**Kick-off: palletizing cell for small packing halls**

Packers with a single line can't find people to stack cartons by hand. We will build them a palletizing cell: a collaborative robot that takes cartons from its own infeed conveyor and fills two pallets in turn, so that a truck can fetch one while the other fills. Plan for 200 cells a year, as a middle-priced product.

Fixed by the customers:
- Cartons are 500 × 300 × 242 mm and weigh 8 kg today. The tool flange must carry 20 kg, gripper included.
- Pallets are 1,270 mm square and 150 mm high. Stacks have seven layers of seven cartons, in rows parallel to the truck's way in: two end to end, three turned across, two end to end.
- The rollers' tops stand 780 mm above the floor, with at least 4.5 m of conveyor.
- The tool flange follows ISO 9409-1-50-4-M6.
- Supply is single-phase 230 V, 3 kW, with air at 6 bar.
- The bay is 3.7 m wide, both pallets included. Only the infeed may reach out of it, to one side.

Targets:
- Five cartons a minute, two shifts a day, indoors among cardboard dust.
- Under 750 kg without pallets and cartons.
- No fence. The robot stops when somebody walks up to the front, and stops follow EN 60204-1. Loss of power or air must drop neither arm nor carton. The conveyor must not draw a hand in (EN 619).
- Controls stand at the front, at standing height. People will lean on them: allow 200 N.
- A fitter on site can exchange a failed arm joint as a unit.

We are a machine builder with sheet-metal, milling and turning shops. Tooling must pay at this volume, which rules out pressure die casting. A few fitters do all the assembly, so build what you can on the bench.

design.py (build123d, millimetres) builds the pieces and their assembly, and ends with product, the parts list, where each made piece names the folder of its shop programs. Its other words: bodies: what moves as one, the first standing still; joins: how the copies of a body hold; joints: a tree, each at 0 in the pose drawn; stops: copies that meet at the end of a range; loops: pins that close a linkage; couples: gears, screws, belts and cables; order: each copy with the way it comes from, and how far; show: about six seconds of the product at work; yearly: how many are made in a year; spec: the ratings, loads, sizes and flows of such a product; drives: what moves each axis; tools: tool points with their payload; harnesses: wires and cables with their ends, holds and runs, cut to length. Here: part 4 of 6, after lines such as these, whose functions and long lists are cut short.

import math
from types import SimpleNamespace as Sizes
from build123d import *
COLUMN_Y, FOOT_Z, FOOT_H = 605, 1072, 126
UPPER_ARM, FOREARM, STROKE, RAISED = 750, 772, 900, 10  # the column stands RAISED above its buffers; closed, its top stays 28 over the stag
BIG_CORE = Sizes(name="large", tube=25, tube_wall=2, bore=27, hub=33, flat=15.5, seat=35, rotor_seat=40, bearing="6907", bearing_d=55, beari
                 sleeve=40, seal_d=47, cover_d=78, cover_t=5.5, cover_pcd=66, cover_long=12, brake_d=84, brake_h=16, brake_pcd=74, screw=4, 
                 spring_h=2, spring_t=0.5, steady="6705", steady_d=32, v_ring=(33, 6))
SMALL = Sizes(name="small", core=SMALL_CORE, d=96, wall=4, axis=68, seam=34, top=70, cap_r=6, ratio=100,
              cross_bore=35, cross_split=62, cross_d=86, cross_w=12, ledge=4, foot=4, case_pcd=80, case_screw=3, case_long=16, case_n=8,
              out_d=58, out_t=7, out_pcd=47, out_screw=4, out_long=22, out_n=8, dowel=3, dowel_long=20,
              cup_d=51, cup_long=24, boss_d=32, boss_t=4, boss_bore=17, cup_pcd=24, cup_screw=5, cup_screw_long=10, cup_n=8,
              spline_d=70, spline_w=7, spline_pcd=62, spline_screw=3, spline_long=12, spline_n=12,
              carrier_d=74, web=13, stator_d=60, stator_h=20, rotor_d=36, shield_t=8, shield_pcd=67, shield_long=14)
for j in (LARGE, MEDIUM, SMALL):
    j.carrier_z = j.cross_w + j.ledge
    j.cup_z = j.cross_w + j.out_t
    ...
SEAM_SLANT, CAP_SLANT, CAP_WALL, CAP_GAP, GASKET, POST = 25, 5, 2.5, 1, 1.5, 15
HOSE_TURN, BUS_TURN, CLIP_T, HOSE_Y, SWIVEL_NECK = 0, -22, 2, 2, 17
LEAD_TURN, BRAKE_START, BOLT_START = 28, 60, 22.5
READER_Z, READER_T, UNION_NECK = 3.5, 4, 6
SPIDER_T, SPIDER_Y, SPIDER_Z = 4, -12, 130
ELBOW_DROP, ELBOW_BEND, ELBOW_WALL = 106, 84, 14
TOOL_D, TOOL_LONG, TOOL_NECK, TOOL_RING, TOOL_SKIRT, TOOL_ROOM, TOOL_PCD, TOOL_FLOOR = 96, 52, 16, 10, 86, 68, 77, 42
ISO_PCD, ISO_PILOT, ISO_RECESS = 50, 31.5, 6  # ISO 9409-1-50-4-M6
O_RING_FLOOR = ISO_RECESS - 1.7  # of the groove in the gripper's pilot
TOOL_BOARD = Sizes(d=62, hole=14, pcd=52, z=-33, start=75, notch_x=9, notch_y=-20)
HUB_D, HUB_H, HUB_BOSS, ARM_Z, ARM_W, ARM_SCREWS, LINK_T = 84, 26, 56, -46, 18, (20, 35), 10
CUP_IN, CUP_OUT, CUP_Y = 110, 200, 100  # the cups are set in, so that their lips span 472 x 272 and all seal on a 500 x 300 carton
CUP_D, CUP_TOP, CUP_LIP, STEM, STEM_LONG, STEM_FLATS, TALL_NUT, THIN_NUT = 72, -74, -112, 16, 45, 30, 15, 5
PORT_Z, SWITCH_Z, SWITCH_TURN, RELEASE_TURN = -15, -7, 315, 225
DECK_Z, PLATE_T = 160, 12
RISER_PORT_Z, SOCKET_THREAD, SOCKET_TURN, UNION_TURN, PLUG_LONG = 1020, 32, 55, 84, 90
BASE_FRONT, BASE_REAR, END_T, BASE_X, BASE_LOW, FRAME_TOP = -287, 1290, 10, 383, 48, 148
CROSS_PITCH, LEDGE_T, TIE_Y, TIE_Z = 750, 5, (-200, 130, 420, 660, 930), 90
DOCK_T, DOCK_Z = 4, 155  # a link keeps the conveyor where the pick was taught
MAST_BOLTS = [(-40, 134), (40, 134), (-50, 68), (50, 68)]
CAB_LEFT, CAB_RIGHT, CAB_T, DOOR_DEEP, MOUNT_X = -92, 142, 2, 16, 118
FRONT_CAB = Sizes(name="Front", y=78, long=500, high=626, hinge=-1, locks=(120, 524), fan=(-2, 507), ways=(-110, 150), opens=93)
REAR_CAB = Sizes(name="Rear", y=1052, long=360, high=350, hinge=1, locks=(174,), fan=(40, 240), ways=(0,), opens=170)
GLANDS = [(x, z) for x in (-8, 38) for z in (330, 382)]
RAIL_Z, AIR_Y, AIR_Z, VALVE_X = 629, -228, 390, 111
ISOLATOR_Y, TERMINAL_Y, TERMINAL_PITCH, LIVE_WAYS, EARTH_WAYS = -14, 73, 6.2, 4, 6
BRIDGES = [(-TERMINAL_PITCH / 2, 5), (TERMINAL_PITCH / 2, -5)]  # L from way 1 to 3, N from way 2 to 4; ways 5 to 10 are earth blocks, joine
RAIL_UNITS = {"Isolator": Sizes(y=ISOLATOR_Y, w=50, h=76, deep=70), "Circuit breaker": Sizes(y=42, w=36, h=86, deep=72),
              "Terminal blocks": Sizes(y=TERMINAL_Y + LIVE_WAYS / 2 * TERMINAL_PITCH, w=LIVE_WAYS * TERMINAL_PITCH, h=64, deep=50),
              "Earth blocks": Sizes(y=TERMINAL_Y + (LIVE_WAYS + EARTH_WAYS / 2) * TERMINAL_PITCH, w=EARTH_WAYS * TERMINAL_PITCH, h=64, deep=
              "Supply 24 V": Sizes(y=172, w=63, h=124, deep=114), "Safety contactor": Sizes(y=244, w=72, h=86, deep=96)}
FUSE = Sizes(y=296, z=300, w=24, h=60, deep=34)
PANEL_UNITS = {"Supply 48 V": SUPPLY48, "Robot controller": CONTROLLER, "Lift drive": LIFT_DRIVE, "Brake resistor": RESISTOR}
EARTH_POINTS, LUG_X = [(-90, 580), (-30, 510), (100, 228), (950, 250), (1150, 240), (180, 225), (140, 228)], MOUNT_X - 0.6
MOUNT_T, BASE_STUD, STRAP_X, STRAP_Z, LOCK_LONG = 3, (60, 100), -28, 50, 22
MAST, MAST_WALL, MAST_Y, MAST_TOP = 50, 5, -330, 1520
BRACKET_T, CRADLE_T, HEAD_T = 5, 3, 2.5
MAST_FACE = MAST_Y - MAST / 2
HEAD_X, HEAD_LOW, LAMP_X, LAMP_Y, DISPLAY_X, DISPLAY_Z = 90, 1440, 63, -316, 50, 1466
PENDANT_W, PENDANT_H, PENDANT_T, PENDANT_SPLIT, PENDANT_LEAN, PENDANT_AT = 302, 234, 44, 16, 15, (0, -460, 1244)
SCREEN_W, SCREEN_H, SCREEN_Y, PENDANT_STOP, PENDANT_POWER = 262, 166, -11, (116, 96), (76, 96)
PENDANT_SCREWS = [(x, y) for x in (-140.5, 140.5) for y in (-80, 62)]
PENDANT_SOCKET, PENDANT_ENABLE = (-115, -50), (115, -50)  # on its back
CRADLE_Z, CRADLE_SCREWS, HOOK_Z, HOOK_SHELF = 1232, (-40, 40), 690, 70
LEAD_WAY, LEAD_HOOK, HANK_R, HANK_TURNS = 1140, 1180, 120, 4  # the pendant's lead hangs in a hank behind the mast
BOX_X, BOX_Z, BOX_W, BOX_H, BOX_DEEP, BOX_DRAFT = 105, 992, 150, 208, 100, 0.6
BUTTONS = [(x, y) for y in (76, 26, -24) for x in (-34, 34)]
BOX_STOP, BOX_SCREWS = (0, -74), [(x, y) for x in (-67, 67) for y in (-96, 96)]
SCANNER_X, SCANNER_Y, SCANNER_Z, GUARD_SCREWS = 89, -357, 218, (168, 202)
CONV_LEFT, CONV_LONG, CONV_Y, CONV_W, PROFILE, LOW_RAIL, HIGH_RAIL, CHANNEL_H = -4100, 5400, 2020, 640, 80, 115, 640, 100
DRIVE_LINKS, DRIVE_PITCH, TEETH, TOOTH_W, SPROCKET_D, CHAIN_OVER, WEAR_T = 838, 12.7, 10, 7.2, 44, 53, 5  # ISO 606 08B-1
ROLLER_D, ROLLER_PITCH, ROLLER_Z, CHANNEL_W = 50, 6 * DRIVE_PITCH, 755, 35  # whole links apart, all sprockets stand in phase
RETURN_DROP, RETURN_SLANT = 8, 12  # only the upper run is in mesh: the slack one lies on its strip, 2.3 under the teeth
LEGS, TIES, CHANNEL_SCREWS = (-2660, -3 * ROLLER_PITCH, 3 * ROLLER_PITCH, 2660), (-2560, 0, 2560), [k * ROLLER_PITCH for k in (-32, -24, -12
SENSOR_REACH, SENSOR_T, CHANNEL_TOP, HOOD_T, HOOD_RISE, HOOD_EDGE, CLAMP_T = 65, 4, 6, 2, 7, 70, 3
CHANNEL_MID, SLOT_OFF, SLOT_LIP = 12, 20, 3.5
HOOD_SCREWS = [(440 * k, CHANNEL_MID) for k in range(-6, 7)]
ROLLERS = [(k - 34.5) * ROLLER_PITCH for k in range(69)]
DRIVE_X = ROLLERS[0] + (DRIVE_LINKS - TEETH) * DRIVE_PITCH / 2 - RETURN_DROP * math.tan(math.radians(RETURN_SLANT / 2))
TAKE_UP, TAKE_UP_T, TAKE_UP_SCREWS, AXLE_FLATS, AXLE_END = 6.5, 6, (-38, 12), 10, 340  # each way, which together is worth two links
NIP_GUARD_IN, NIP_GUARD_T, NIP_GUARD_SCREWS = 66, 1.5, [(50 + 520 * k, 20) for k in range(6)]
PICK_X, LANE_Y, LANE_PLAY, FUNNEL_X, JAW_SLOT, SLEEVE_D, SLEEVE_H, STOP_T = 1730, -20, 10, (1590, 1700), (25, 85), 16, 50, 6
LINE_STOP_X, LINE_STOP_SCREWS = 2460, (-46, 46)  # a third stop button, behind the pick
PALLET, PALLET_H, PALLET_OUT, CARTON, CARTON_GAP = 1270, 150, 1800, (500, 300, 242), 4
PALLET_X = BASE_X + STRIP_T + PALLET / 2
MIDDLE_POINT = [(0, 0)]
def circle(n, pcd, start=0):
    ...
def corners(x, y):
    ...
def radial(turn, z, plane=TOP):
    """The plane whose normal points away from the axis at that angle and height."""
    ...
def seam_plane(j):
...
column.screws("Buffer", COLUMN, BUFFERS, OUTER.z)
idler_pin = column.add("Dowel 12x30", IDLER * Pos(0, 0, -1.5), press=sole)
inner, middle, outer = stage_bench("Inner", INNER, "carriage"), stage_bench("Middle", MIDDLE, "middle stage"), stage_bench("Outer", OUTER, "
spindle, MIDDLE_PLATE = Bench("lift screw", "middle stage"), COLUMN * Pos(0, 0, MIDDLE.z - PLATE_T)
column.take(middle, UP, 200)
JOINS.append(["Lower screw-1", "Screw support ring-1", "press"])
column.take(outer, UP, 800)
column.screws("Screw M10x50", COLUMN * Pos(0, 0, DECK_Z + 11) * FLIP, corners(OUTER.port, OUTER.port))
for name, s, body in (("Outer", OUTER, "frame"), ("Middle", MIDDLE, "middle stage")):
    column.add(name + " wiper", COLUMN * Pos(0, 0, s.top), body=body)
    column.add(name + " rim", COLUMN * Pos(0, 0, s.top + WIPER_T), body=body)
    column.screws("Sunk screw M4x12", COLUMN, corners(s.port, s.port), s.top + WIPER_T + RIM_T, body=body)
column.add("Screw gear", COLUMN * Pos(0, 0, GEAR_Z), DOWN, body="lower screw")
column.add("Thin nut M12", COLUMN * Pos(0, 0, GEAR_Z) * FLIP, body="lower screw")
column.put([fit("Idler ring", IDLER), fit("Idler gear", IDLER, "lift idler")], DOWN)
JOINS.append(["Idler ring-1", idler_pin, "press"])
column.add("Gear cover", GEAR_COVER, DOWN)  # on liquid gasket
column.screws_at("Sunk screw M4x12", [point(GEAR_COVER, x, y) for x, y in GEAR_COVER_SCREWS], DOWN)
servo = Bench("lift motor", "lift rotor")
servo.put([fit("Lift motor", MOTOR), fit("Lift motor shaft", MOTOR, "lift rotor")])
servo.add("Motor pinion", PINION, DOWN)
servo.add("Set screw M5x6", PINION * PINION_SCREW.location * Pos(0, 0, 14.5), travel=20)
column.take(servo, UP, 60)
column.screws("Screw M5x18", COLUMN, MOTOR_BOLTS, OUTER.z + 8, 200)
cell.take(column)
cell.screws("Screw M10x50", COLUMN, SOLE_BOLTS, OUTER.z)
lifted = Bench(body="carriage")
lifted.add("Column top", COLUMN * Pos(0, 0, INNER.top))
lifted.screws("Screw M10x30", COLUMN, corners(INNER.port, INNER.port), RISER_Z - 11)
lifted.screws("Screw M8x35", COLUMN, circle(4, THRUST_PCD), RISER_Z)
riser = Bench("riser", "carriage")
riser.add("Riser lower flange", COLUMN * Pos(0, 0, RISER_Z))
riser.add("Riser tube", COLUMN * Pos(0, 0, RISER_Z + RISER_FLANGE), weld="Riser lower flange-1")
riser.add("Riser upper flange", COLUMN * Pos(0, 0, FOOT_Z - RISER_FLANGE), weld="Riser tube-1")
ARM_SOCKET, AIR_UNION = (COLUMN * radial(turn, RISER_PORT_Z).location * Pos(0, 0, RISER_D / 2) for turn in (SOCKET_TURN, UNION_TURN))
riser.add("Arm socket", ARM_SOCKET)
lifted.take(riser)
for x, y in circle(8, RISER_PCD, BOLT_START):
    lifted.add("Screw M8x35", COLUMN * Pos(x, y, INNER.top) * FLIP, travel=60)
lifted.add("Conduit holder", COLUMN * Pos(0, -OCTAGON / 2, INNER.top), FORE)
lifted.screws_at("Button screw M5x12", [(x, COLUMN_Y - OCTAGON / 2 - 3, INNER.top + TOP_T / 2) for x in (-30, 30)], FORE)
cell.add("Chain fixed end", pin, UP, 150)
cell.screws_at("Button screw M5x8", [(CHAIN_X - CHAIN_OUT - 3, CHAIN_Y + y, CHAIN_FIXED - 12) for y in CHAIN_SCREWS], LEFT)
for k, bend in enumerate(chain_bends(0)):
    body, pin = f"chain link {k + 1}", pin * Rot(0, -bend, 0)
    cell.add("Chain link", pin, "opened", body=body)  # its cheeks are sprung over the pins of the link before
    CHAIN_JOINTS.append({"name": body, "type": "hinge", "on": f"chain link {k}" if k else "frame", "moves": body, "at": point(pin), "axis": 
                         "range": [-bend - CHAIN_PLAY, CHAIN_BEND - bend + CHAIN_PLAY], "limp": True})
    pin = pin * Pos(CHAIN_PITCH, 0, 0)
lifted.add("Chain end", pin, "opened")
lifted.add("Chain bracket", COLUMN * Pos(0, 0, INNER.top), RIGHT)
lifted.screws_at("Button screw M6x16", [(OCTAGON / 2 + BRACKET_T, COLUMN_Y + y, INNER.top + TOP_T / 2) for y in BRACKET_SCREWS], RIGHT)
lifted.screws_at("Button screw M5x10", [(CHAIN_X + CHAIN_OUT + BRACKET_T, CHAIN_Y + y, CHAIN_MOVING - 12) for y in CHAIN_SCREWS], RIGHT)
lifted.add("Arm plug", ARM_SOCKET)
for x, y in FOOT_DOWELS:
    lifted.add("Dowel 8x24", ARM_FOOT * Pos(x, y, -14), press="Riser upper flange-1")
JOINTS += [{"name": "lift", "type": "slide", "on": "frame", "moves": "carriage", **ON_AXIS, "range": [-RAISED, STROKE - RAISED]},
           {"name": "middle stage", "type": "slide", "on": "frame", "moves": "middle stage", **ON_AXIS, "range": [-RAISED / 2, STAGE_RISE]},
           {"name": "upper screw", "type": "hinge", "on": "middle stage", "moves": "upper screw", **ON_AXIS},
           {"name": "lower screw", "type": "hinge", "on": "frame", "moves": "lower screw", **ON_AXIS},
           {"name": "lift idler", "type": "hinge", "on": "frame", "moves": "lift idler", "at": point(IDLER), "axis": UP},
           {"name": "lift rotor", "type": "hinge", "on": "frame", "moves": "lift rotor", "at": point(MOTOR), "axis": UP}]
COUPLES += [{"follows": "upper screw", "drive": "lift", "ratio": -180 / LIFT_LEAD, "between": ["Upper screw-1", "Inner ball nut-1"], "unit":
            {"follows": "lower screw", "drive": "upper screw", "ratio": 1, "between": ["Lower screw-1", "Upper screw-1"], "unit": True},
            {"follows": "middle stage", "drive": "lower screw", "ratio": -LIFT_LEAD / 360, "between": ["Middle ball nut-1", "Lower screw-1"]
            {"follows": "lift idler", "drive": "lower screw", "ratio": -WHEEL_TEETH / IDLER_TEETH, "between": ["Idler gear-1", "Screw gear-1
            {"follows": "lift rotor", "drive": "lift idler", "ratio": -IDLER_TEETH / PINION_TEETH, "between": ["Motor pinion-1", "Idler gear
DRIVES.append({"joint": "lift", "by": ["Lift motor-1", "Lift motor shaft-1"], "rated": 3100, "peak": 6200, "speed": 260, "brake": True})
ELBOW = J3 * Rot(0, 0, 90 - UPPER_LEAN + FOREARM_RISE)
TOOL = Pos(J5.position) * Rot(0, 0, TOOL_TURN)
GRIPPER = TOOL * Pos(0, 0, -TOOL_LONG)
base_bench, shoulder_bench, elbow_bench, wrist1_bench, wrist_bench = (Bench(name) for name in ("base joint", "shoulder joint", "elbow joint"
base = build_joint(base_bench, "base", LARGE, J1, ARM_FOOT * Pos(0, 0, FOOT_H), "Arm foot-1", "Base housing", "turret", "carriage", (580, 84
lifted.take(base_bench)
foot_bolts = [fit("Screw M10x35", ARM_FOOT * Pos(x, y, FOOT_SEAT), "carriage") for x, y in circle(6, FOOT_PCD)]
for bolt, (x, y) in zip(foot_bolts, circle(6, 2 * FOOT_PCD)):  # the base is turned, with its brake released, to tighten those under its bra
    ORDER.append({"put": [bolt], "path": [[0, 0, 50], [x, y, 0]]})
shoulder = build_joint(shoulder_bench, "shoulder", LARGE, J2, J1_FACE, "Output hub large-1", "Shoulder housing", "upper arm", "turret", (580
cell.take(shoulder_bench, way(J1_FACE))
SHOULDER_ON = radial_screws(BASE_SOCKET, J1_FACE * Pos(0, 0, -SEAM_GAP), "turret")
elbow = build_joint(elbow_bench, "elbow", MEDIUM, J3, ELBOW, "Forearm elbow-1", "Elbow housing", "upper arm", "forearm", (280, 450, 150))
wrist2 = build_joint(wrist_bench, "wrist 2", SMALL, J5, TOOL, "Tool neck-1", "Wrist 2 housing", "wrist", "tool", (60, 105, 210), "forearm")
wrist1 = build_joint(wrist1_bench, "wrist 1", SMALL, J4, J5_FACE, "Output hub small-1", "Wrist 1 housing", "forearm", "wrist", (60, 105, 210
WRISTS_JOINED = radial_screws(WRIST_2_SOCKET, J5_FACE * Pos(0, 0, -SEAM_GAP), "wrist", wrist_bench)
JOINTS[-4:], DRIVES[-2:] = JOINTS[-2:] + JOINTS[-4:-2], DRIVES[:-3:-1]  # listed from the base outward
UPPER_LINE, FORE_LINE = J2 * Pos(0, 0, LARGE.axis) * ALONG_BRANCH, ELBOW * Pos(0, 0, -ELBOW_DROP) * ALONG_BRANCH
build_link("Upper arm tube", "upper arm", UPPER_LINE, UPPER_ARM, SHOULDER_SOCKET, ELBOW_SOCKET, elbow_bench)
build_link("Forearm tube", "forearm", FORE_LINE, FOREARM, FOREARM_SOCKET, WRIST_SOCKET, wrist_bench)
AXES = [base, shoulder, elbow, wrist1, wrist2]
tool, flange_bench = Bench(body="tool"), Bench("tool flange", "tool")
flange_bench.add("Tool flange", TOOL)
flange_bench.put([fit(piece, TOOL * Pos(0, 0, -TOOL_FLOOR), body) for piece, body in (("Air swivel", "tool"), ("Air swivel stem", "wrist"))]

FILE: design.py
flange_bench.screws("Standoff M3x9", TOOL, BOARD_POSTS, -TOOL_FLOOR)
flange_bench.add("Tool socket", TOOL * TOOL_SOCKET.location * Pos(0, 0, TOOL_D / 2))
flange_bench.add("Tool board", TOOL * Pos(0, 0, TOOL_BOARD.z))
flange_bench.screws("Screw M3x6", TOOL, BOARD_POSTS, TOOL_BOARD.z + 1.6)
tool.add("Light ring", TOOL, DOWN)
tool.take(flange_bench, DOWN)
tool.screws("Screw M4x30", GRIPPER * FLIP, TOOL_SCREWS, -4.5)
lifted.add("Air union", AIR_UNION, travel=50)
for axis in AXES:
    j, board = axis.j, axis.j.core.board
    cell.add(f"Cap gasket {j.name}", axis.at * seam_plane(j).location, way(axis.at), 120, axis.body)
    cell.add(f"Cap {j.name}", axis.at, travel=120, body=axis.body)
    for piece, z in ((f"Sealing washer M{board.screw}", 3), (f"Screw M{board.screw}x8", 3.5)):
        cell.screws(piece, axis.at, board_posts(board), j.post_z + POST + z, body=axis.body)

# Gripper
tool.add("Dowel 6x12", GRIPPER * Pos(*circle(1, ISO_PCD, 45)[0], -5.5), DOWN, press="Tool flange-1")
gripper = Bench("gripper", "tool")
gripper.add("Gripper hub", GRIPPER)
gripper.add("Ejector", GRIPPER, DOWN)
gripper.screws("Screw M3x8", GRIPPER * FLIP, EJECTOR_SCREWS, 3 - ARM_Z)
gripper.add("Hub O-ring", GRIPPER * Pos(0, 0, O_RING_FLOOR + 0.9))
CUPS = []
for turn, (sx, sy) in zip(ARM_TURNS, corners(1, 1)):
    arm = GRIPPER * Rot(0, 0, turn) * Pos(0, 0, ARM_Z)
    gripper.add("Gripper arm", arm, DOWN)
    gripper.screws("Screw M5x20", arm * FLIP, [(x, 0) for x in ARM_SCREWS], -9)
    link = Bench(f"cup pair {len(CUPS) // 2 + 1}", "tool")
    link.add("Gripper link", GRIPPER * Pos(sx * (CUP_IN + CUP_OUT) / 2, sy * CUP_Y, ARM_Z - LINK_T))
    for x, port in ((CUP_OUT, BOLT_START), (CUP_IN, BOLT_START + 45)):
        at = GRIPPER * Pos(sx * x, sy * CUP_Y, CUP_TOP)
        holder = Bench(f"cup holder {len(CUPS) + 1}", "tool")
        holder.add("Cup stem", at)
        holder.add("Stem lock nut", at * Pos(0, 0, ARM_Z - LINK_T - THIN_NUT - CUP_TOP))
        holder.add("Bellows cup", at * Pos(0, 0, CUP_LIP - CUP_TOP), DOWN)
        link.take(holder, DOWN)
        if x == CUP_OUT:
            link.add("Stem nut", at * Pos(0, 0, ARM_Z - CUP_TOP))
        turned = math.degrees(math.atan2(sy * math.sin(math.radians(port)), sx * math.cos(math.radians(port))))
        CUPS.append(Sizes(top=at * Pos(0, 0, STEM_LONG), port=GRIPPER * radial(turned, PORT_Z).location * Pos(0, 0, HUB_D / 2)))
    gripper.take(link, DOWN)
    gripper.add("Stem lock nut", at * Pos(0, 0, ARM_Z + LINK_T - CUP_TOP))
for cup in CUPS:
    cup.fittings = [gripper.add("Push-in fitting 6", place, travel=30) for place in (cup.port, cup.top)]
VACUUM_SWITCH, RELEASE_VALVE = (GRIPPER * port.location * Pos(0, 0, HUB_D / 2) for port in HUB_PORTS[-2:])
gripper.add("Vacuum switch", VACUUM_SWITCH, travel=30)
gripper.add("Release valve", RELEASE_VALVE, travel=30)
tool.take(gripper, DOWN)
tool.screws("Screw M6x35", GRIPPER * FLIP, circle(4, ISO_PCD), HUB_H)


def panel_mount(bench, piece, at, wall, nut="Ring nut M22", travel=50):
    name = bench.add(piece, at, travel=60)
    bench.add(nut, at * FLIP * Pos(0, 0, wall), travel=travel)
    return name


def earth_stud(bench, at, on):
    name = bench.add("Earth stud", at, travel=30, weld=on)
    bench.add("Earth nut", at * Pos(0, 0, 3), travel=30)
    return name, at


def door_lock(door, name, at):
    """A quarter-turn lock; its stops and its detent lie inside it."""
    pair = door.put([fit("Door lock", at, door.body), fit("Lock spindle", at, name)], LEFT, 60)
    door.add("Ring nut M22", at * FLIP * Pos(0, 0, CAB_T), travel=50)
    door.add("Lock cam", at * Pos(0, 0, -LOCK_LONG - 0.1), RIGHT, 30, name)
    door.add("Button screw M5x8", at * FLIP * Pos(0, 0, LOCK_LONG + 3.1), travel=30, body=name)
    return {"name": name, "type": "hinge", "on": door.body, "moves": name, "at": point(at), "axis": LEFT, "range": [0, 90], "holds_by": pair}


def build_cabinet(c):
    """Shell and door are TIG welded on the bench, and the shell is screwed to the base."""
    at, hinge_y = Pos(0, c.y, DECK_Z), c.hinge * (c.long / 2 + 6.5)
    box, door = Bench(c.name.lower() + " cabinet"), Bench(c.name.lower() + " door", c.name.lower() + " door")
    shell, leaf = box.add(c.name + " cabinet shell", at), door.add(c.name + " door", at)
    for x, z in AIR_PANEL_SCREWS * (c is FRONT_CAB):
        box.add("Clinch nut M4", Pos(x, CAB_FACE + CAB_T, DECK_Z + z) * FACING[AFT], travel=20, press=shell)
    if c is REAR_CAB:
        box.add("Clinch nut M5", at * Pos(CAB_RIGHT - CAB_T, *BOBBIN_AT) * FACING[LEFT], travel=20, press=shell)
    back = Bench(c.name.lower() + " mounting plate")
    plate = back.add(c.name + " mounting plate", at, weld=shell)
    for y, z in plate_nuts(c):
        back.add("Clinch nut M5", Pos(MOUNT_X + MOUNT_T, y, z) * FACING[RIGHT], travel=30, press=plate)
    box.take(back, LEFT)
    door.studs = [earth_stud(box, at * Pos(STRAP_X, c.hinge * (c.long / 2 - CAB_T), STRAP_Z) * FACING[(0, -c.hinge, 0)], shell),
                  earth_stud(door, at * Pos(DOOR_X + CAB_T, c.hinge * (c.long / 2 - 60), STRAP_Z) * FACING[RIGHT], leaf)]
    box.add(c.name + " cabinet floor", at, LEFT, weld=shell)
    box.add(c.name + " cabinet roof", at * Pos(0, 0, c.high), LEFT, weld=shell)
    for z in c.locks:
        box.add("Lock lug", at * Pos(CAB_LEFT + 1, lock_y(c), z) * FACING[RIGHT] * Rot(0, 0, -90 * c.hinge), LEFT, weld=shell)
    for z in (60, c.high - 60):
        box.add("Hinge pin half", at * Pos(CAB_LEFT - 0.5, hinge_y, z), weld=shell)
        door.add("Hinge socket half", at * Pos(CAB_LEFT - 0.5, hinge_y, z), weld=leaf)
    for piece, side in [("Filter fan", FORE)] if c is FRONT_CAB else [("Filter fan", AFT), ("Outlet filter", FORE)]:
        box.add(piece, at * Pos(c.fan[0], side[1] * c.long / 2, c.fan[1]) * FACING[side], travel=60, snap=shell)
    cell.take(box)
    cell.screws("Button screw M6x12", at, cabinet_screws(c), CAB_T)
    for y in c.ways:
        cell.add("Floor grommet", at * Pos(0, y, CAB_T), travel=30, snap=centre_plate)
    locks = [door_lock(door, f"{c.name.lower()} lock {k + 1}", at * Pos(DOOR_X, lock_y(c), z) * FACING[LEFT] * Rot(0, 0, 90 + 90 * c.hinge)) for k, z in enumerate(c.locks)]
    JOINTS.extend([{"name": door.name, "type": "hinge", "on": "frame", "moves": door.body, "at": point(at, CAB_LEFT - 0.5, hinge_y, 60), "axis": (0, 0, -c.hinge), "range": [0, c.opens],
                    "after": {lock["name"]: 90 for lock in locks}, "lifts_off": True}, *locks])
    return door


front_door, rear_door = build_cabinet(FRONT_CAB), build_cabinet(REAR_CAB)
ROOF = Pos(0, FRONT_CAB.y, DECK_Z + FRONT_CAB.high)
cell.add("Cabinet handle", ROOF * Pos(HANDLE_SCREWS[0][0], 0, 0))
cell.screws("Button screw M6x12", ROOF * FLIP, HANDLE_SCREWS, CAB_T)
cell.add("DIN rail", Pos(MOUNT_X, 0, RAIL_Z), LEFT)
cell.screws_at("Button screw M5x8", [(MOUNT_X - 1, y, z) for y, z in RAIL_SCREWS], LEFT)
for piece, u in RAIL_UNITS.items():
    cell.add(piece, Pos(MOUNT_X, u.y, RAIL_Z), LEFT, snap="DIN rail-1")
strip = RAIL_UNITS["Terminal blocks"]
for y, z in BRIDGES:
    cell.add("Terminal bridge", Pos(MOUNT_X - strip.deep, strip.y + y, RAIL_Z + z), LEFT, 40, press="Terminal blocks-1")
cell.add("Earth nut", Pos(*BASE_STUD, DECK_Z + 3), travel=30)
for piece, u in {**PANEL_UNITS, "Arm fuse": FUSE}.items():
    cell.add(piece, Pos(MOUNT_X, u.y, u.z), LEFT)
    cell.screws_at("Button screw M5x8", [(MOUNT_X - 2, y, z) for y, z in unit_screws(u)], LEFT)
cell.screws_at("Earth lock washer", [(MOUNT_X, y, z) for y, z in EARTH_POINTS], LEFT)
earth_screws = cell.screws_at("Button screw M5x8", [(LUG_X - 1, y, z) for y, z in EARTH_POINTS], LEFT)
glands = [panel_mount(cell, kind + " gland", Pos(x, CAB_FACE, DECK_Z + z) * FACING[FORE], CAB_T, "Gland nut M20", 15) for kind, (x, z) in zip(("Cable", "Plugged", "Cable", "Mains"), GLANDS)]
panel_mount(cell, "Data socket", Pos(DATA_SOCKET[0], CAB_FACE, DECK_Z + DATA_SOCKET[1]) * FACING[FORE], CAB_T)
ISOLATOR_AT = Pos(DOOR_X, ISOLATOR_Y, RAIL_Z) * FACING[LEFT]
panel_mount(front_door, "Isolator plate", ISOLATOR_AT, CAB_T)
cell.add("Cable bobbin", Pos(CAB_RIGHT, REAR_CAB.y + BOBBIN_AT[0], DECK_Z + BOBBIN_AT[1]) * FACING[RIGHT])
KNOB_AT = (REAR_CAB.y + 10, DECK_Z + 227)
rear_door.add("Door knob", Pos(DOOR_X, *KNOB_AT) * FACING[LEFT])
rear_door.screws_at("Button screw M6x12", [(DOOR_X + CAB_T, *KNOB_AT)], RIGHT)

# Mast
mast = Bench("mast")
mast.add("Mast", ON_MAST)
mast.add("Mast plate", Pos(0, BASE_FRONT - END_T, 0), AFT, weld="Mast-1")
mast.add("Mast shoe", ON_MAST * Pos(0, 0, BASE_LOW - 8), DOWN, weld="Mast-1")
mast.add("Mast head", ON_MAST, weld="Mast-1")
cell.add("Air panel", Pos(0, CAB_FACE, DECK_Z), FORE)
cell.screws_at("Button screw M4x10", [(x, CAB_FACE - 5, DECK_Z + z) for x, z in AIR_PANEL_SCREWS], FORE)
AIR = Pos(0, AIR_Y, AIR_Z)
regulator = cell.put([fit("Air unit", AIR), fit("Regulator knob", AIR * Pos(REGULATOR_X, 0, 30), "regulator knob")], FORE)
JOINTS.append({"name": "air pressure", "type": "hinge", "on": "frame", "moves": "regulator knob", "at": point(AIR, REGULATOR_X, 0, 30), "axis": UP, "holds_by": regulator})
cell.screws_at("Button screw M4x8", [(x, CAB_FACE - 9, z) for x, z in AIR_SCREWS], FORE)
cell.add("Pressure gauge", AIR * Pos(REGULATOR_X, -27, 0) * FACING[FORE])
cell.add("Pressure switch", AIR * Pos(-75, -18, 0) * FACING[FORE])
cell.add("Hand valve", AIR * Pos(REGULATOR_X - 27, 0, 0) * FACING[LEFT])
cell.add("Air elbow", AIR * Pos(REGULATOR_X - 73, 0, 0) * FACING[LEFT] * Rot(0, 0, 180))
cell.add("Air elbow", AIR * Pos(MIST_X + 27, 0, 0) * FACING[RIGHT])
cell.add("Solenoid valve", Pos(VALVE_X, CAB_FACE - 5, AIR_Z) * FACING[FORE])
cell.screws_at("Screw M4x50", [(x, CAB_FACE - 51, z) for x, z in VALVE_SCREWS], FORE)
VALVE_PORTS = [Pos(VALVE_X + x, CAB_FACE - 5 - y, AIR_Z - 42) * FLIP for x, y in VALVE_THREADS]
valve_fittings = [cell.add("Push-in fitting 6", port, travel=40) for port in VALVE_PORTS]
for facing, z in ((LEFT, HEAD_WAY), (RIGHT, HEAD_WAY), (RIGHT, BOX_WAY), (RIGHT, SCANNER_WAY)):
    mast.add("Grommet", ON_MAST * Pos(facing[0] * MAST / 2, 0, z) * FACING[facing], travel=30, snap="Mast-1")
cell.take(mast, FORE)
cell.screws_at("Screw M8x18", [(x, BASE_FRONT - END_T - 8, z) for x, z in MAST_BOLTS], FORE)
for side in (-1, 1):
    panel_mount(cell, "Dome lamp", Pos(side * LAMP_X, LAMP_Y, MAST_TOP + HEAD_T), HEAD_T)
    cell.add("Pressure display", Pos(side * DISPLAY_X, MAST_FACE - HEAD_T, DISPLAY_Z) * FACING[FORE], snap="Mast head-1")
for hook, side in zip(HOOKS, (FORE, AFT)):
    cell.add("Cable hook", ON_MAST * hook, side, 60)
    cell.screws_at("Button screw M4x8", [point(ON_MAST * hook, x, -MAST / 2 - CRADLE_T, z) for x, z in HOOK_SCREWS], side)
lead_gland = cell.add("Lead gland", ON_MAST * Pos(0, MAST / 2, LEAD_WAY) * FACING[AFT], travel=60)
SCANNER = Pos(SCANNER_X, SCANNER_Y, SCANNER_Z)
guard = Bench("scanner")
guard.add("Scanner guard", ON_MAST)
guard.add("Scanner cradle", SCANNER, weld="Scanner guard-1")
guard.add("Safety scanner", SCANNER)
for side, facing in ((-1, LEFT), (1, RIGHT)):
    guard.screws_at("Button screw M5x10", [point(SCANNER, 53 * side, y, 22) for y in (-28, 22)], facing)
cell.take(guard, FORE)
cell.screws_at("Button screw M5x10", [(0, MAST_FACE - BRACKET_T, z) for z in GUARD_SCREWS], FORE)
BOX = Pos(BOX_X, MAST_FACE - BRACKET_T - BOX_DEEP, BOX_Z) * FACING[FORE]
buttons = Bench("button box")
buttons.add("Button box", BOX)
box_buttons = [panel_mount(buttons, colour + " button", BOX * Pos(x, y), 2.5) for colour, (x, y) in zip(("Blue", "Blue", "Black", "White", "Black", "Green"), BUTTONS)]
buttons.add("Stop legend plate", BOX * Pos(*BOX_STOP))
panel_mount(buttons, "Emergency stop", BOX * Pos(*BOX_STOP, 1), 3.5)
cell.add("Button box plate", Pos(0, MAST_FACE, 0), FORE)
cell.add("Grommet", Pos(BOX_X - 22, MAST_FACE - BRACKET_T, BOX_WAY) * FACING[FORE], snap="Button box plate-1")
cell.screws_at("Button screw M5x10", [(x, MAST_FACE - BRACKET_T, z) for x, z in BOX_TAB_SCREWS], FORE)
cradle = Bench("cradle")
cradle.add("Cradle arm", ON_MAST)
cradle.add("Cradle tray", PENDANT, weld="Cradle arm-1")
cell.take(cradle, FORE)
cell.screws_at("Button screw M5x8", [(0, MAST_FACE - CRADLE_T, CRADLE_Z + z) for z in CRADLE_SCREWS], FORE)
pendant = Bench("pendant")
pendant.add("Pendant front", PENDANT)
pendant.add("Touch panel", PENDANT * Pos(0, SCREEN_Y, 0), way(PENDANT, DOWN), glue="Pendant front-1")
pendant.add("Pendant legend plate", PENDANT * Pos(*PENDANT_STOP))
panel_mount(pendant, "Pendant stop", PENDANT * Pos(*PENDANT_STOP, 1), 4)
panel_mount(pendant, "Power button", PENDANT * Pos(*PENDANT_POWER), 3)
pendant_back = Bench("pendant back")
pendant_back.add("Pendant back", PENDANT)
for piece, at in (("Pendant socket", PENDANT_SOCKET), ("Enabling switch", PENDANT_ENABLE)):
    panel_mount(pendant_back, piece, PENDANT * Pos(*at, -PENDANT_T) * FLIP, 3, "Ring nut M16")
pendant.take(pendant_back, way(PENDANT, DOWN))
pendant.screws("Tapping screw", PENDANT * Rot(0, 180, 0), PENDANT_SCREWS, PENDANT_SPLIT + 3)
ORDER += [{"group": pendant.name, "steps": pendant.steps}, {"put": ["@pendant"], "path": [way(PENDANT, (0, 25, 0)), way(PENDANT, (0, 0, 200))]}]
JOINS.append(["Pendant back-1", "Cradle tray-1", "rests"])
WIRED = "@pendant"  # the cabinets and the mast are wired here, before the button box and the doors go on
cell.take(buttons, FORE)
cell.screws("Screw M4x8", BOX, BOX_SCREWS, 3 - BOX_DEEP, 120)
for door in (front_door, rear_door):
    ORDER += [{"group": door.name, "steps": door.steps}, {"put": ["@" + door.name], "path": [[0, 0, 26], [-200, 0, 0]]}]  # a fitter hangs it open, then shuts and locks it
cell.add("Isolator handle", ISOLATOR_AT, body=front_door.body)

# Conveyor. It stands on its own castors; its M12 screws are tightened to 30 N m, which the profiles' webs bear
CONVEYOR = Pos(CONV_LEFT + CONV_LONG / 2, CONV_Y, 0)
RAIL_Y = (CONV_W - PROFILE) / 2
line = Bench("conveyor")
line.add("Conveyor lower rail", CONVEYOR * Pos(0, -RAIL_Y, LOW_RAIL))
line.put([fit("Conveyor tie", CONVEYOR * Pos(x, PROFILE / 2 - RAIL_Y, LOW_RAIL) * FACING[AFT]) for x in TIES])
line.add("Conveyor lower rail", CONVEYOR * Pos(0, RAIL_Y, LOW_RAIL))
LEG_POINTS = [(x, y) for x in LEGS for y in (-RAIL_Y, RAIL_Y)]
line.screws("Conveyor leg", CONVEYOR, LEG_POINTS, LOW_RAIL + PROFILE / 2)
line.put([fit("Castor", CONVEYOR * Pos(x, y, 0)) for x, y in LEG_POINTS], DOWN)
line.screws("Conveyor upper rail", CONVEYOR, [(0, -RAIL_Y), (0, RAIL_Y)], HIGH_RAIL)
line.put([fit("Conveyor tie", CONVEYOR * Pos(x, PROFILE / 2 - RAIL_Y, HIGH_RAIL) * FACING[AFT]) for x in TIES])
for side, facing in ((-1, FORE), (1, AFT)):
    line.screws_at("Screw M12x110", [point(CONVEYOR, x, side * CONV_W / 2, z) for x in TIES for z in (LOW_RAIL, HIGH_RAIL)], facing, 150)
BED = CONVEYOR * Pos(0, 0, HIGH_RAIL + PROFILE / 2)
line.add("Side channel", BED * Pos(0, -CONV_W / 2, 0))
PICK = (CHANNEL_SCREWS[-2], -RAIL_Y)  # a sensor looks up between the rollers here; they run on until the carton lies against its stop
CARTON_SENSOR = BED * Pos(PICK[0], PICK[1] + SENSOR_REACH, 4 + SENSOR_T)
line.add("Sensor bracket", BED * Pos(*PICK, 4))
line.screws("Screw M8x20", BED, [PICK], 4 + SENSOR_T)
line.add("Carton sensor", CARTON_SENSOR)
line.screws("Screw M8x16", BED, [(x, -RAIL_Y) for x in CHANNEL_SCREWS if x != PICK[0]], 4, 20)
line.screws("Screw M12x110", BED, LEG_POINTS[::2], 4, 150)
# The motor roller drives the others through the chain, at 0.3 m/s. The castors are braked and listed as fixed
for k, x in enumerate([DRIVE_X] + ROLLERS):
    piece, body, at = "Roller" if k else "Motor roller", f"roller {k}" if k else "infeed", CONVEYOR * Pos(x, 0, ROLLER_Z) * FACING[AFT]
    pair = line.put([fit(piece + " axle", at), fit(piece, at, body)], AFT)
    JOINTS.append({"name": body, "type": "hinge", "on": "frame", "moves": body, "at": point(at), "axis": AFT})
    if k:
        COUPLES.append({"follows": body, "drive": "infeed", "between": [pair[1], "Motor roller-1"], "belt": "Conveyor chain-1"})
    else:
        DRIVES.append({"joint": body, "by": pair, "rated": 3, "peak": 6, "speed": 690})
DRIVE_SIDE = BED * Rot(0, 0, 180) * Pos(0, -CONV_W / 2, 0)
drive_side, hood = Bench("drive channel"), Bench("chain hood")

drive_side.add("Drive channel", DRIVE_SIDE)
LOWER_STRIP, UPPER_STRIP = CONVEYOR * Pos(0, SPROCKET_Y, ROLLER_Z - CHAIN_OVER / 2 - RETURN_DROP - WEAR_T), BED * Pos(0, SPROCKET_Y, CHANNEL_H + HOOD_RISE) * FLIP
drive_side.add("Wear strip", LOWER_STRIP, RIGHT, CONV_LONG)
drive_side.screws("Sunk screw M3x6", LOWER_STRIP, MIDDLE_POINT, WEAR_T)
NIP_GUARD = BED * Pos(0, CONV_W / 2 - NIP_GUARD_IN - NIP_GUARD_T / 2, 0)
for end in (-1, 1):
    drive_side.add("Nip guard", NIP_GUARD * Rot(0, 0, 90 - 90 * end) * Pos(0, NIP_GUARD_T / 2, 0), FORE)
    drive_side.screws_at("Button screw M4x8", [point(NIP_GUARD, end * x, -NIP_GUARD_T / 2, z) for x, z in NIP_GUARD_SCREWS], FORE)
line.take(drive_side, AFT)
line.screws("Screw M8x16", BED, [(x, RAIL_Y) for x in CHANNEL_SCREWS], 4, 20)
line.screws("Screw M12x110", BED, LEG_POINTS[1::2], 4, 150)
line.add("Conveyor chain", CONVEYOR * Pos((ROLLERS[0] + DRIVE_X) / 2, SPROCKET_Y, ROLLER_Z), "opened")
LINE_STOP = CONVEYOR * Pos(LINE_STOP_X, CONV_W / 2, HIGH_RAIL - SLOT_OFF) * FACING[AFT]
line.screws_at("Slot nut", [point(LINE_STOP, x) for x in LINE_STOP_SCREWS], AFT, 350, RIGHT)
line.put([fit("Line stop box", LINE_STOP), fit("Line stop button", LINE_STOP * Pos(0, 0, 53))], AFT)
line.screws("Screw M8x16", LINE_STOP, [(x, 0) for x in LINE_STOP_SCREWS], 6)
for side, facing in ((-1, FORE), (1, AFT)):
    face, z = CONVEYOR * Pos(DRIVE_X, side * CONV_W / 2, 0), HIGH_RAIL + SLOT_OFF
    line.screws_at("Slot nut", [point(face, x, 0, z) for x in TAKE_UP_SCREWS], facing, 150, RIGHT)
    line.add("Take-up plate", face * Pos(0, TAKE_UP_T * (side > 0), ROLLER_Z), facing)
    line.screws_at("Screw M8x16", [point(face, x, side * TAKE_UP_T, z) for x in TAKE_UP_SCREWS], facing)
    line.screws_at("Axle nut", [point(face, 0, side * TAKE_UP_T, ROLLER_Z)], facing)
hood.add("Chain hood", DRIVE_SIDE * Pos(0, 0, CHANNEL_H))
hood.add("Wear strip", UPPER_STRIP, RIGHT, CONV_LONG)  # keeps the chain in mesh
hood.screws("Sunk screw M3x6", UPPER_STRIP, MIDDLE_POINT, WEAR_T)
line.take(hood)
line.screws("Hood clamp", DRIVE_SIDE, [(x, 0) for x, _ in HOOD_SCREWS], CHANNEL_H + HOOD_T)
line.screws("Button screw M5x12", DRIVE_SIDE, HOOD_SCREWS, CHANNEL_H + HOOD_T + CLAMP_T)
for side, facing in ((-1, LEFT), (1, RIGHT)):
    end = CONVEYOR * Pos(side * CONV_LONG / 2, RAIL_Y, HIGH_RAIL) * Rot(0, 0, 90 - 90 * side)
    line.add("End cover", end, facing)
    line.screws_at("Screw M12x20", [point(end, 2)], facing)
line.screws("Stop sleeve", BED, STOP_SCREWS, CHANNEL_H)
LANE = BED * Pos(0, 0, CHANNEL_H + SLEEVE_H)
line.add("Carton stop", LANE)
for side, turned in ((-1, Pos(0, 0, STOP_T) * FLIP), (1, HOME)):
    line.add("Lane jaw", LANE * Pos(0, LANE_Y + side * (CARTON[0] + LANE_PLAY) / 2, 0) * turned, UP)
line.screws("Washer M6", LANE, STOP_SCREWS, STOP_T)
line.screws("Screw M6x65", LANE, STOP_SCREWS, STOP_T + 1.6)
DOCK_POINTS = [(x, CONV_Y - CONV_W / 2, LOW_RAIL + SLOT_OFF) for x, _ in MAST_BOLTS[:2]]
line.screws_at("Slot nut", DOCK_POINTS, FORE, 1400, RIGHT)
conveyor_mounts = [(line.add("Tie mount", at, travel=30, glue=on), at) for on, at in
                   [("Conveyor lower rail-1", Pos(x, CONV_Y - CONV_W / 2, LOW_RAIL) * FACING[FORE]) for x in (230, 520, 810, 1100)]
                   + [("Conveyor leg-7", CONVEYOR * Pos(LEGS[-1], -CONV_W / 2, z) * FACING[FORE] * Rot(0, 0, 90)) for z in (280, 540)]
                   + [("Conveyor upper rail-1", Pos(x, CONV_Y - CONV_W / 2 + PROFILE, HIGH_RAIL) * FACING[AFT]) for x in (1030, 770, 510)]
                   + [("Conveyor tie-6", CONVEYOR * Pos(TIES[-1], y, HIGH_RAIL - PROFILE / 2) * FLIP * Rot(0, 0, 90)) for y in (-60, 180)]]
cell.add("Docking link", HOME, AFT)
cell.screws_at("Screw M8x12", [(x, BASE_REAR + END_T + DOCK_T, z) for x, z in MAST_BOLTS[:2]], AFT)
cell.take(line, AFT)
cell.screws_at("Screw M8x12", [(x, y - DOCK_T, z) for x, y, z in DOCK_POINTS], FORE)

# Pallets and cartons
LONGWAYS = Rot(0, 0, 90)
OUTER_ROW = [((CARTON[0] + CARTON[1]) / 2 + CARTON_GAP, side * (CARTON[0] + CARTON_GAP) / 2) for side in (-1, 1)]
MIDDLE_ROW = [Pos(0, k * (CARTON[0] - (CARTON[1] - CARTON_GAP) / 2)) for k in (1, 0, -1)]
LAYER = [Pos(-x, y) * LONGWAYS for x, y in OUTER_ROW] + MIDDLE_ROW + [Pos(x, y) * LONGWAYS for x, y in OUTER_ROW]
for side, load, count in ((-1, Bench(body="left pallet"), 24), (1, cell, 49)):
    below = [load.add("Pallet", Pos(side * PALLET_X, COLUMN_Y, 0), FORE, PALLET_OUT)] * len(LAYER)
    for k in range(count):
        place = Pos(side * PALLET_X, COLUMN_Y, PALLET_H + k // len(LAYER) * CARTON[2]) * LAYER[k % len(LAYER)]
        below.append(load.add("Carton", place, UP if k < count - len(LAYER) or side < 0 else RIGHT, 250, rests=below[k]))
# A pallet truck takes either pallet away, and the left one must go before the doors open wide; the right one is listed with the frame
JOINTS.append({"name": "left pallet", "type": "slide", "on": "frame", "moves": "left pallet", "at": [-PALLET_X, COLUMN_Y, 0], "axis": FORE, "range": [0, PALLET_OUT], "loose": True})
FED = (-1910, -685)  # these two lie loose on the rollers
FEED_TRAVEL = PICK_X - FED[-1]
for body, x, waits in zip(("second carton", "first carton"), FED, ({"after": {"first carton": FEED_TRAVEL}}, {})):
    at = CONVEYOR * Pos(x, LANE_Y, ROLLER_Z + ROLLER_D / 2)
    cell.add("Carton", at * LONGWAYS, body=body)
    JOINTS.append({"name": body, "type": "slide", "on": "frame", "moves": body, "at": point(at), "axis": RIGHT, "range": [0, FEED_TRAVEL], "loose": True, **waits})
tool.add("Carton", GRIPPER * Pos(0, 0, CUP_LIP - CARTON[2]), DOWN)


#
# 230 V 16 A  cord, isolator, C16 breaker, terminals; on to the 24 V supply, and through the safety contactor to the 48 V supply and the lift drive
# 48 V        48 V supply and a 40 A time-lag fuse: 12 A over a cycle, 40 A without end (the shoulder at its rating takes 39 A), and the supply's 62 A for seconds,
#             within which the controller plans the path. 10 mm2 and M40 (70 A), then five AWG16 and five contacts a pole (45 A) to the elbow;
#             behind its board's 8 A fuse AWG18 (9 A); behind each wrist board's 5 A fuse AWG22 (5 A)
# 24 V 10 A   24 V supply, 240 W; through the controller's fused outputs. Controller 40 W, motor roller 50 (100 as it starts), lift brake 19, contactor 10,
#             fans 10, pendant 10, scanner 5, lamps 4, valve 2, sensors and displays 5: 155 W, and 205 as the roller starts
# Each joint  its own drive board: motor on J3, brake on J4, both encoders on J5. The three large boards have two AWG12 and two contacts a phase, 40 A without end and
#             80 A peak; the shoulder takes 33 A to hold 20 kg at the pick, 39 A at its rating and 56 A at its peak. Wrists 4 A, 9 A peak
# CAN         its reference is the common minus of both supplies; at 62 A the elbow's minus stands 0.9 V over the controller's, of the transceivers' -2 to +7
# Lift        lift drive: motor and brake in one cable, encoder in another, brake resistor
# Tool        tool board: 24 V for the vacuum switch and the release valve
# Stops       the three stop buttons, the enabling switch and the scanner are wired to the controller's safety inputs, on two channels each. The motors brake first, along the path.
#             After the scanner they hold still under power (EN 60204-1 category 2). After a button the contactor cuts arm, lift and motor roller within 0.5 s,
#             and the brakes close at rest (category 1). The valve stays, and so does the vacuum
# Earth       the cord ends on the mounting plate; each door, the base, the rear cabinet, both supplies, the lift's drive and motor, and the arm (by its socket's shell) have a wire of their own.
#             The common minus is bonded to the plate at one point (PELV)
# Air 6 bar   hand valve, filter-regulator, solenoid valve, 6 mm hose in the chain, a 4 mm hose from union to union through each hollow joint, ejector (4 bar are left at it), eight cups.
#             If air or power fails, the ejector's non-return valve and the shut release valve keep the vacuum while the carton is lowered

FREE_LENGTHS = {
    "Base motor": [70], "Base brake": [40], "Base encoders": [28], "Shoulder motor": [70], "Shoulder brake": [40], "Shoulder encoders": [28], "Elbow motor": [70],
    "Elbow brake": [40], "Elbow encoders": [28], "Wrist 1 motor": [51], "Wrist 1 brake": [32], "Wrist 1 encoders": [23], "Wrist 2 motor": [51], "Wrist 2 brake": [32],
    "Wrist 2 encoders": [23], "Base bus": [432], "Shoulder bus": [55, 284], "Upper arm bus": [55, 680, 48], "Forearm bus": [400, 645, 36], "Wrist bus": [195, 36],
    "Tool bus": [160], "Base hose": [650, 26], "Shoulder hose": [190.2, 130, 26], "Upper arm hose": [665], "Forearm hose": [16, 1130], "Wrist 1 hose": [8, 85, 123.4],
    "Wrist 2 hose": [8, 85, 139.4], "Tool socket": [20], "Gripper lead": [150, 150], "Cup hose 1": [225], "Cup hose 2": [170], "Cup hose 3": [225],
    "Cup hose 4": [170], "Cup hose 5": [225], "Cup hose 6": [170], "Cup hose 7": [225], "Cup hose 8": [170], "Mains inlet": [38, 42, 170, 180],
    "Isolator to breaker": [115], "Breaker to terminals": [95], "Terminal earth": [195], "Base earth": [110], "Front door earth": [162], "Rear door earth": [177],
    "48 V to fuse": [103], "Common minus": [370], "Minus bond": [109], "24 V supply feed": [155], "24 V supply earth": [95], "Contactor feed": [295],
    "48 V supply feed": [75], "48 V supply earth": [95], "Lift drive feed": [220, 272, 242, 560, 120, 210, 90, 190], "Controller supply": [155],
    "Contactor coils": [250], "Front fan": [225], "Network": [135], "Pressure switch": [190, 92], "Valve": [160, 91], "Valve hose": [170],
    "Left pallet sensor": [460], "Right pallet sensor": [455], "Arm cable": [108, 180, 190, 150, 250, 250, 315, 340, 300, 250, 365, 295, 290, 215, 1535, 115, 215],
    "Rear signals": [96, 100, 105, 115, 125, 175, 300, 250, 280, 140, 120, 265, 920, 300, 300, 300, 265, 270, 255, 330, 270, 270, 130, 370, 250, 230],
    "Lift motor": [91, 95, 295, 165, 115, 115], "Brake resistor": [105], "Rear earth": [90],
    "Mast": [108, 98, 94, 95, 185, 175, 830, 405, 15, 120, 155, 195, 345, 750, 750, 750, 230, 80, 90, 65, 80, 100, 110, 135, 46, 105, 40, 46, 105, 40],
    "Pendant": [50, 255, 205, 228, 75],
}
HARNESSES, ARM_AMPS = [], 40
COLOURS = ["brown", "blue", "black", "white", "grey", "pink", "green", "yellow", "red", "violet", "orange"]
MAINS = {"L": "brown", "N": "blue", "P": "green-yellow"}


def wire_end(on, by, at, out, frame=HOME, row=None, **more):
    screwed_on = {"fitted_in_place": True, "keyed": "coding pins"} if by.startswith("pluggable") else {}
    return {"on": on, "by": by, "at": point(frame, *at), "out": way(frame, out), **({"row": way(frame, row)} if row else {}), **screwed_on, **more}


def on_board(board, ref, **more):
    return {"board": board, "ref": ref, **more}


def loose(at, along, **more):
    return {"at": list(at), "along": list(along), **more}


def cores(nets, amps=0.1):
    return [[net, str(k + 1), str(k + 1), COLOURS[k % len(COLOURS)], amps] for k, net in enumerate(nets)]


def cable(kind, d, a, b, nets=(), amps=0.1):
    return {"kind": kind, "d": d, "from": a, "to": b, **({"cores": cores(nets, amps)} if nets else {})}


def harness(name, ends, runs, holds=None, **more):
    """Each run names its ends and holds in turn, with points between them; a dict at its end gives its cover or chain."""
    lengths, laid = iter(FREE_LENGTHS.get(name, ())), []
    for run in runs:
        *stations, words = run if isinstance(run[-1], dict) else [*run, {}]
        via = [x for s in stations[:-1] for x in ([s, next(lengths, 0)] if isinstance(s, str) else [list(s)])]
        laid.append({"via": via + stations[-1:], **words})
    HARNESSES.append({"name": name, "ends": ends, "holds": holds or {}, "runs": laid, **more})


def wires(name, a, b, rows, via=(), holds=None, cover=None, **more):
    """Single wires from pin to pin, as (net, size and colour, amps)."""
    harness(name, {"a": a, "b": b}, [["a", *via, "b", {"cover": cover} if cover else {}]], holds,
            wires=[[net, f"a.{k + 1}", f"b.{k + 1}", size, amps] for k, (net, size, amps) in enumerate(rows)], **more)


def lead(name, a, b, kind, d, nets=(), via=(), holds=None, amps=0.1, **more):
    harness(name, {"a": a, "b": b}, [["a", *via, "b"]], holds, cables=[cable(kind, d, "a", "b", nets, amps)], **more)


# Inside the joints
def up_shaft(axis, y):
    return [point(axis.at, 0, y, z) for z in (0, axis.j.cup_z, axis.j.stator_z, axis.j.tube_top - 4)]


def down_branch(axis, y):
    return [axis.name, point(axis.at, axis.j.d / 2 + 12, y / 2, axis.j.axis + 3)]


def clips(turn, via):
    return {a.name: loose(point(a.at, *circle(1, a.j.clip_pcd, turn)[0], a.j.brake_z + CLIP_T / 2), way(a.at), by=a.clip) for a in AXES if a.name in via}


for axis in AXES:
    j, c, at, title = axis.j, axis.j.core, axis.at, axis.name.capitalize()
    big, r = c is BIG_CORE, c.brake_d / 2
    x, y = circle(1, min(j.stator_d - 9, c.brake_d + 20) if big else j.stator_d - 6, LEAD_TURN)[0]
    phases = [(net, ("AWG12 PTFE " if big else "AWG20 silicone ") + colour, ARM_AMPS / 2 if big else 4) for net, colour in zip("UVW", ("red", "yellow", "blue"))]
    wires(title + " motor", wire_end(axis.stator, "lead", (x, y, j.stator_z + j.stator_h), UP, at), on_board(axis.board, "J3", fitted_in_place=True),
          phases * (2 if big else 1), [point(at, r + (14 if big else 10), y, j.board_z - 8)], after=axis.board)
    y = -0.28 * r
    wires(title + " brake", wire_end(axis.brake, "lead", (0.96 * r, y, j.encoder_z - 4), RIGHT, at), on_board(axis.board, "J4"),
          [("+48V", "AWG26 silicone red", 0.3), ("BRAKE", "AWG26 silicone black", 0.3)], [point(at, r + 8, y, j.board_z - 6)], after=axis.board)
    wires(title + " encoders", wire_end(axis.reader, "lead", (r, 2.5, j.encoder_z + 6), RIGHT, at), on_board(axis.board, "J5"),
          [(net, "AWG28 PTFE " + colour, 0.1) for net, colour in zip(("+5V", "GND", "SCK", "MISO", "CS_ROTOR", "CS_OUTPUT"), COLOURS)], [point(at, r + 7, 2.5, j.board_z - 1)], after=axis.board)


def bus(name, a, b, gauge, amps, via, after, clipped=None):
    """Fine-stranded PTFE wires, which slide on each other as they twist; the trunk has five to a pole."""
    n = 5 if gauge == 16 else 1
    plus, minus = ([(net, f"AWG{gauge} PTFE flex {colour}", amps / n)] * n for net, colour in (("+48V" if n > 1 else "48V_OUT>+48V", "red"), ("GND", "black")))
    high, low = ("CANH", "AWG26 PTFE flex yellow", 0.05), ("CANL", "AWG26 PTFE flex green", 0.05)
    holds = {name: {**clip, "after": clipped or after} for name, clip in clips(BUS_TURN, via).items()}
    if "spider" in via:
        holds["spider"] = loose(point(FORE_LINE, 0, SPIDER_Y, SPIDER_Z + SPIDER_T / 2), way(FORE_LINE), by="Cable spider-1")
    wires(name, a, b, [*plus, high, *minus, low] if n > 1 else [*plus, *minus, high, low], via, holds, "twisted", after=after)


def over_board(axis):
    """The hose's way up a hollow shaft, over the board and through the clip."""
    j = axis.j
    crown = j.board_z + (18 if j is SMALL else 22)
    shaft = [axis.name + " guide"] if axis.guide else up_shaft(axis, 1) + [point(axis.at, 0, 1, j.post_z)]
    return shaft + [point(axis.at, 5, 1, crown - 5), point(axis.at, j.d / 4 - 5, 1, crown), axis.name]


def hose(name, a, b, via, after):
    guides = {x.name + " guide": loose(point(x.at, 0, HOSE_Y, x.j.post_z - CLIP_T / 2), way(x.at), by=x.guide) for x in AXES if x.name + " guide" in via}
    lead(name + " hose", a, b, "PU hose 4x2.5", 4, via=via, holds={**clips(HOSE_TURN, via), **guides}, after=after)


def union_port(axis, straight):
    at, out = ((0, 0, SWIVEL_NECK + 14 if axis.union[1:] else UNION_NECK + 8), UP) if straight else ((-11, 0, 3.2), LEFT)
    return wire_end(axis.union[-straight], "fitting", at, out, axis.port)


def round_elbow(y):
    return [point(ELBOW, 25, y, 30 - ELBOW_DROP), point(FORE_LINE, 0, y, 200), point(FORE_LINE, 0, y, FOREARM - 150)]


ARM_DONE = "Band wrist-1"
bus("Base bus", wire_end("Arm socket-1", "lead", (0, 0, -10), DOWN, ARM_SOCKET), on_board(base.board, "J1", fitted_in_place=True), 16, ARM_AMPS,
    [point(COLUMN, 12, 10, RISER_PORT_Z + 25), *up_shaft(base, -5)], foot_bolts[-1])
bus("Shoulder bus", on_board(base.board, "J2"), on_board(shoulder.board, "J1", fitted_in_place=True), 16, ARM_AMPS, down_branch(base, -20) + up_shaft(shoulder, -6.5), SHOULDER_ON)
bus("Upper arm bus", on_board(shoulder.board, "J2"), on_board(elbow.board, "J2"), 16, ARM_AMPS, down_branch(shoulder, -20) + down_branch(elbow, -20)[::-1], ARM_DONE)
# The forearm's wires are pressed into the spider on the bench, through the tube's open end; their tails are drawn through elbow and wrist as these are joined
bus("Forearm bus", on_board(elbow.board, "J6", amps=8.5, after="Band forearm-1"), on_board(wrist1.board, "J2", amps=8.5, after=ARM_DONE), 18, 8,
    up_shaft(elbow, -3)[::-1] + [round_elbow(-6)[0], "spider", round_elbow(-6)[-1]] + down_branch(wrist1, -12)[::-1], "Tube end wrist-1", ARM_DONE)
bus("Wrist bus", on_board(wrist1.board, "J1", fitted_in_place=True), on_board(wrist2.board, "J2"), 22, 5, up_shaft(wrist1, -3)[::-1] + down_branch(wrist2, -12)[::-1], ARM_DONE)
bus("Tool bus", on_board(wrist2.board, "J1", after="Air union-1", fitted_in_place=True), on_board("Tool board-1", "J1"), 22, 0.2, up_shaft(wrist2, -3)[:0:-1] + [point(TOOL, 8, 0, -2)], "Tool board-1")
hose("Base", wire_end("Air union-1", "fitting", (0, 0, -12), DOWN, AIR_UNION), union_port(base, False), [point(COLUMN, -14, 20, RISER_PORT_Z + 5), *over_board(base)], foot_bolts[-1])
# Each hose is plugged in at one end only while the next joint is slid over it; its other end is reached through the open branch.
# To renew a guided hose, a thin sleeve slid down over it opens the swivel's collet, and the new one is pushed straight in
hose("Shoulder", union_port(base, True), {**union_port(shoulder, False), "after": SHOULDER_ON}, over_board(shoulder), foot_bolts[-1])
hose("Upper arm", union_port(shoulder, True), union_port(elbow, True), [], SHOULDER_ON)
hose("Forearm", union_port(elbow, False), union_port(wrist1, True), [*over_board(elbow)[::-1], *round_elbow(6)], elbow.board)
hose("Wrist 1", {**union_port(wrist1, False), "after": WRISTS_JOINED}, union_port(wrist2, True), over_board(wrist1)[::-1], wrist2.union[0])
hose("Wrist 2", union_port(wrist2, False), wire_end("Air swivel stem-1", "fitting", (0, 0, 14 - TOOL_FLOOR), UP, TOOL, after="Air swivel-1"), over_board(wrist2)[::-1], wrist2.union[0])

# Gripper
TOOL_NETS = ("+24V", "GND", "TOOL_IN", "VENT")
wires("Tool socket", wire_end("Tool socket-1", "lead", (0, 12 - TOOL_D / 2, TOOL_SOCKET.origin.Z), AFT, TOOL), on_board("Tool board-1", "J2"),
      [(net, "AWG26 silicone " + colour, 0.1) for net, colour in zip(TOOL_NETS, COLOURS)], after="Tool board-1")
harness("Gripper lead", {"plug": wire_end("Tool socket-1", "M8 8", (0, -10 - TOOL_D / 2, TOOL_SOCKET.origin.Z), FORE, TOOL, RIGHT),
                         "switch": wire_end("Vacuum switch-1", "lead", (0, 0, 22), UP, VACUUM_SWITCH), "valve": wire_end("Release valve-1", "lead", (0, 0, 26), UP, RELEASE_VALVE)},
        [["plug", point(GRIPPER, side * 25, -112, 5), point(GRIPPER, side * 62, -85, -12), end, {"cover": "sleeve"}] for side, end in ((1, "switch"), (-1, "valve"))],
        wires=[[TOOL_NETS[pin - 1], f"plug.{pin}", to, "AWG26 " + COLOURS[pin - 1], 0.1] for pin, to in ((1, "switch.1"), (2, "switch.2"), (3, "switch.3"), (1, "valve.1"), (4, "valve.2"))])
for k, cup in enumerate(CUPS):
    x, y, _ = (GRIPPER.inverse() * cup.top).position
    lead(f"Cup hose {k + 1}", *(wire_end(name, "fitting", (0, 0, 12), UP, at) for name, at in zip(cup.fittings, (cup.port, cup.top))), "blue PU hose 6x4", 6,
         via=[point(GRIPPER, 0.8 * x, 0.8 * y, 36)], after="Vacuum switch-1")

# Mains in the front cabinet
TERMINAL_X = 92


def clamp_end(piece, y, side, pitch=18, x=TERMINAL_X):
    """Screw clamps on the top or the underside of a unit on the rail, y from its middle."""
    u = RAIL_UNITS[piece]
    return wire_end(piece + "-1", "ferrule", (x, u.y + y, RAIL_Z + side[2] * u.h / 2), side, row=AFT, pitch=pitch)


def terminal(number, side):
    piece = "Terminal blocks" if number <= LIVE_WAYS else "Earth blocks"
    return clamp_end(piece, TERMINAL_Y + (number - 0.5) * TERMINAL_PITCH - RAIL_UNITS[piece].y, side, TERMINAL_PITCH)


def unit_end(piece, by, x, y, side, row=RIGHT, **more):
    u = PANEL_UNITS[piece]
    return wire_end(piece + "-1", by, (x, u.y + y, u.z + side[2] * u.h / 2), side, row=row, **more)


def control(pins, x, y, side=DOWN):
    return unit_end("Robot controller", f"pluggable 3.81 {pins}", x, y, side)


def earth(k, out):
    return wire_end(earth_screws[k], "ring M5", (LUG_X, *EARTH_POINTS[k]), out, row=LEFT)


def stud_end(name, at, out):
    return wire_end(name, "ring M5", point(at, z=2), out, row=way(at))


def fuse_end(x):
    return wire_end("Arm fuse-1", "ferrule", (x, FUSE.y, FUSE.z - FUSE.h / 2), DOWN)


def mains(nets, mm2, amps):
    return [(net, f"{mm2} mm2 {MAINS[net[0]]}", amps * (net != "PE")) for net in nets]


def mains_cable(nets, mm2, d, amps, a, b):
    return {"kind": f"3x{mm2} cable", "d": d, "from": a, "to": b, "cores": [[net, str(k + 1), str(k + 1), MAINS[net[0]], amps * (net != "PE")] for k, net in enumerate(nets)]}


def gland(k):
    return loose((GLANDS[k][0], CAB_FACE - 12, DECK_Z + GLANDS[k][1]), AFT, by=glands[k])


def under_deck(x, d, *bars):
    return {f"bar {k + 1} at {x}": loose((x, TIE_Y[k], TIE_Z + d / 2), AFT, tie=tie_bars[k]) for k in bars}


x, z = GLANDS[3][0], DECK_Z + GLANDS[3][1]
harness("Mains inlet", {"cord": {"by": "open", "at": [x, CAB_FACE - 50, z], "out": AFT}, "s": loose((x, CAB_FACE + 30, z), AFT, by="strip"), "switch": clamp_end("Isolator", 0, DOWN), "pe": earth(0, DOWN)},
        [["cord", "gland", "s"], ["s", (70, -50, z), "switch", {"cover": "sleeve"}], ["s", (80, -100, z - 15), "pe"]], {"gland": gland(3)},
        cables=[mains_cable(("L", "N", "PE"), 2.5, 9, 13, "cord", "s")],
        wires=[[net, f"s.{k + 1}", to, size, amps] for k, (to, (net, size, amps)) in enumerate(zip(("switch.1", "switch.2", "pe.1"), mains(("L", "N", "PE"), 2.5, 13)))], after=WIRED)
wires("Isolator to breaker", clamp_end("Isolator", 0, UP), clamp_end("Circuit breaker", 0, UP), mains(("L1", "N1"), 2.5, 13), [(TERMINAL_X, 14, 715)], after=WIRED)

wires("Breaker to terminals", clamp_end("Circuit breaker", 0, DOWN), terminal(1.5, DOWN), mains(("L2", "N2"), 2.5, 13), [(TERMINAL_X, 60, 550)], after=WIRED)
wires("Terminal earth", earth(1, AFT), terminal(6, DOWN), mains(["PE"], 2.5, 0), [(100, 70, 510)], after=WIRED)
wires("Base earth", earth(2, FORE), stud_end(base_stud, Pos(*BASE_STUD, DECK_Z), FORE), mains(["PE"], 2.5, 0), after=WIRED)
for door in (front_door, rear_door):
    wires(door.name.capitalize() + " earth", *(stud_end(*stud, UP) for stud in door.studs), [("PE", "2.5 mm2 flex green-yellow", 0)], after=WIRED)
wires("48 V to fuse", unit_end("Supply 48 V", "ferrule", 66, 35, DOWN), fuse_end(92), [("48V", "10 mm2 flex red", ARM_AMPS)], after=WIRED)
wires("Common minus", clamp_end("Supply 24 V", -20, DOWN, x=22), unit_end("Supply 48 V", "ferrule", 66, -30, DOWN), [("0V>GND", "2.5 mm2 black", 0.1)], [(30, 158, 400), (30, 165, 250)], after=WIRED)
wires("Minus bond", unit_end("Supply 48 V", "ferrule", 66, -50, DOWN), earth(6, DOWN), [("GND>PE", "10 mm2 flex green-yellow", 0)], after=WIRED)
wires("24 V supply feed", terminal(3.5, UP), clamp_end("Supply 24 V", 7.5, UP, 7.5), mains(("L2", "N2"), 1.5, 1), [(TERMINAL_X, 135, 732)], after=WIRED)
wires("24 V supply earth", terminal(7, UP), clamp_end("Supply 24 V", -15, UP), mains(["PE"], 1.5, 0), [(TERMINAL_X, 135, 716)], after=WIRED)
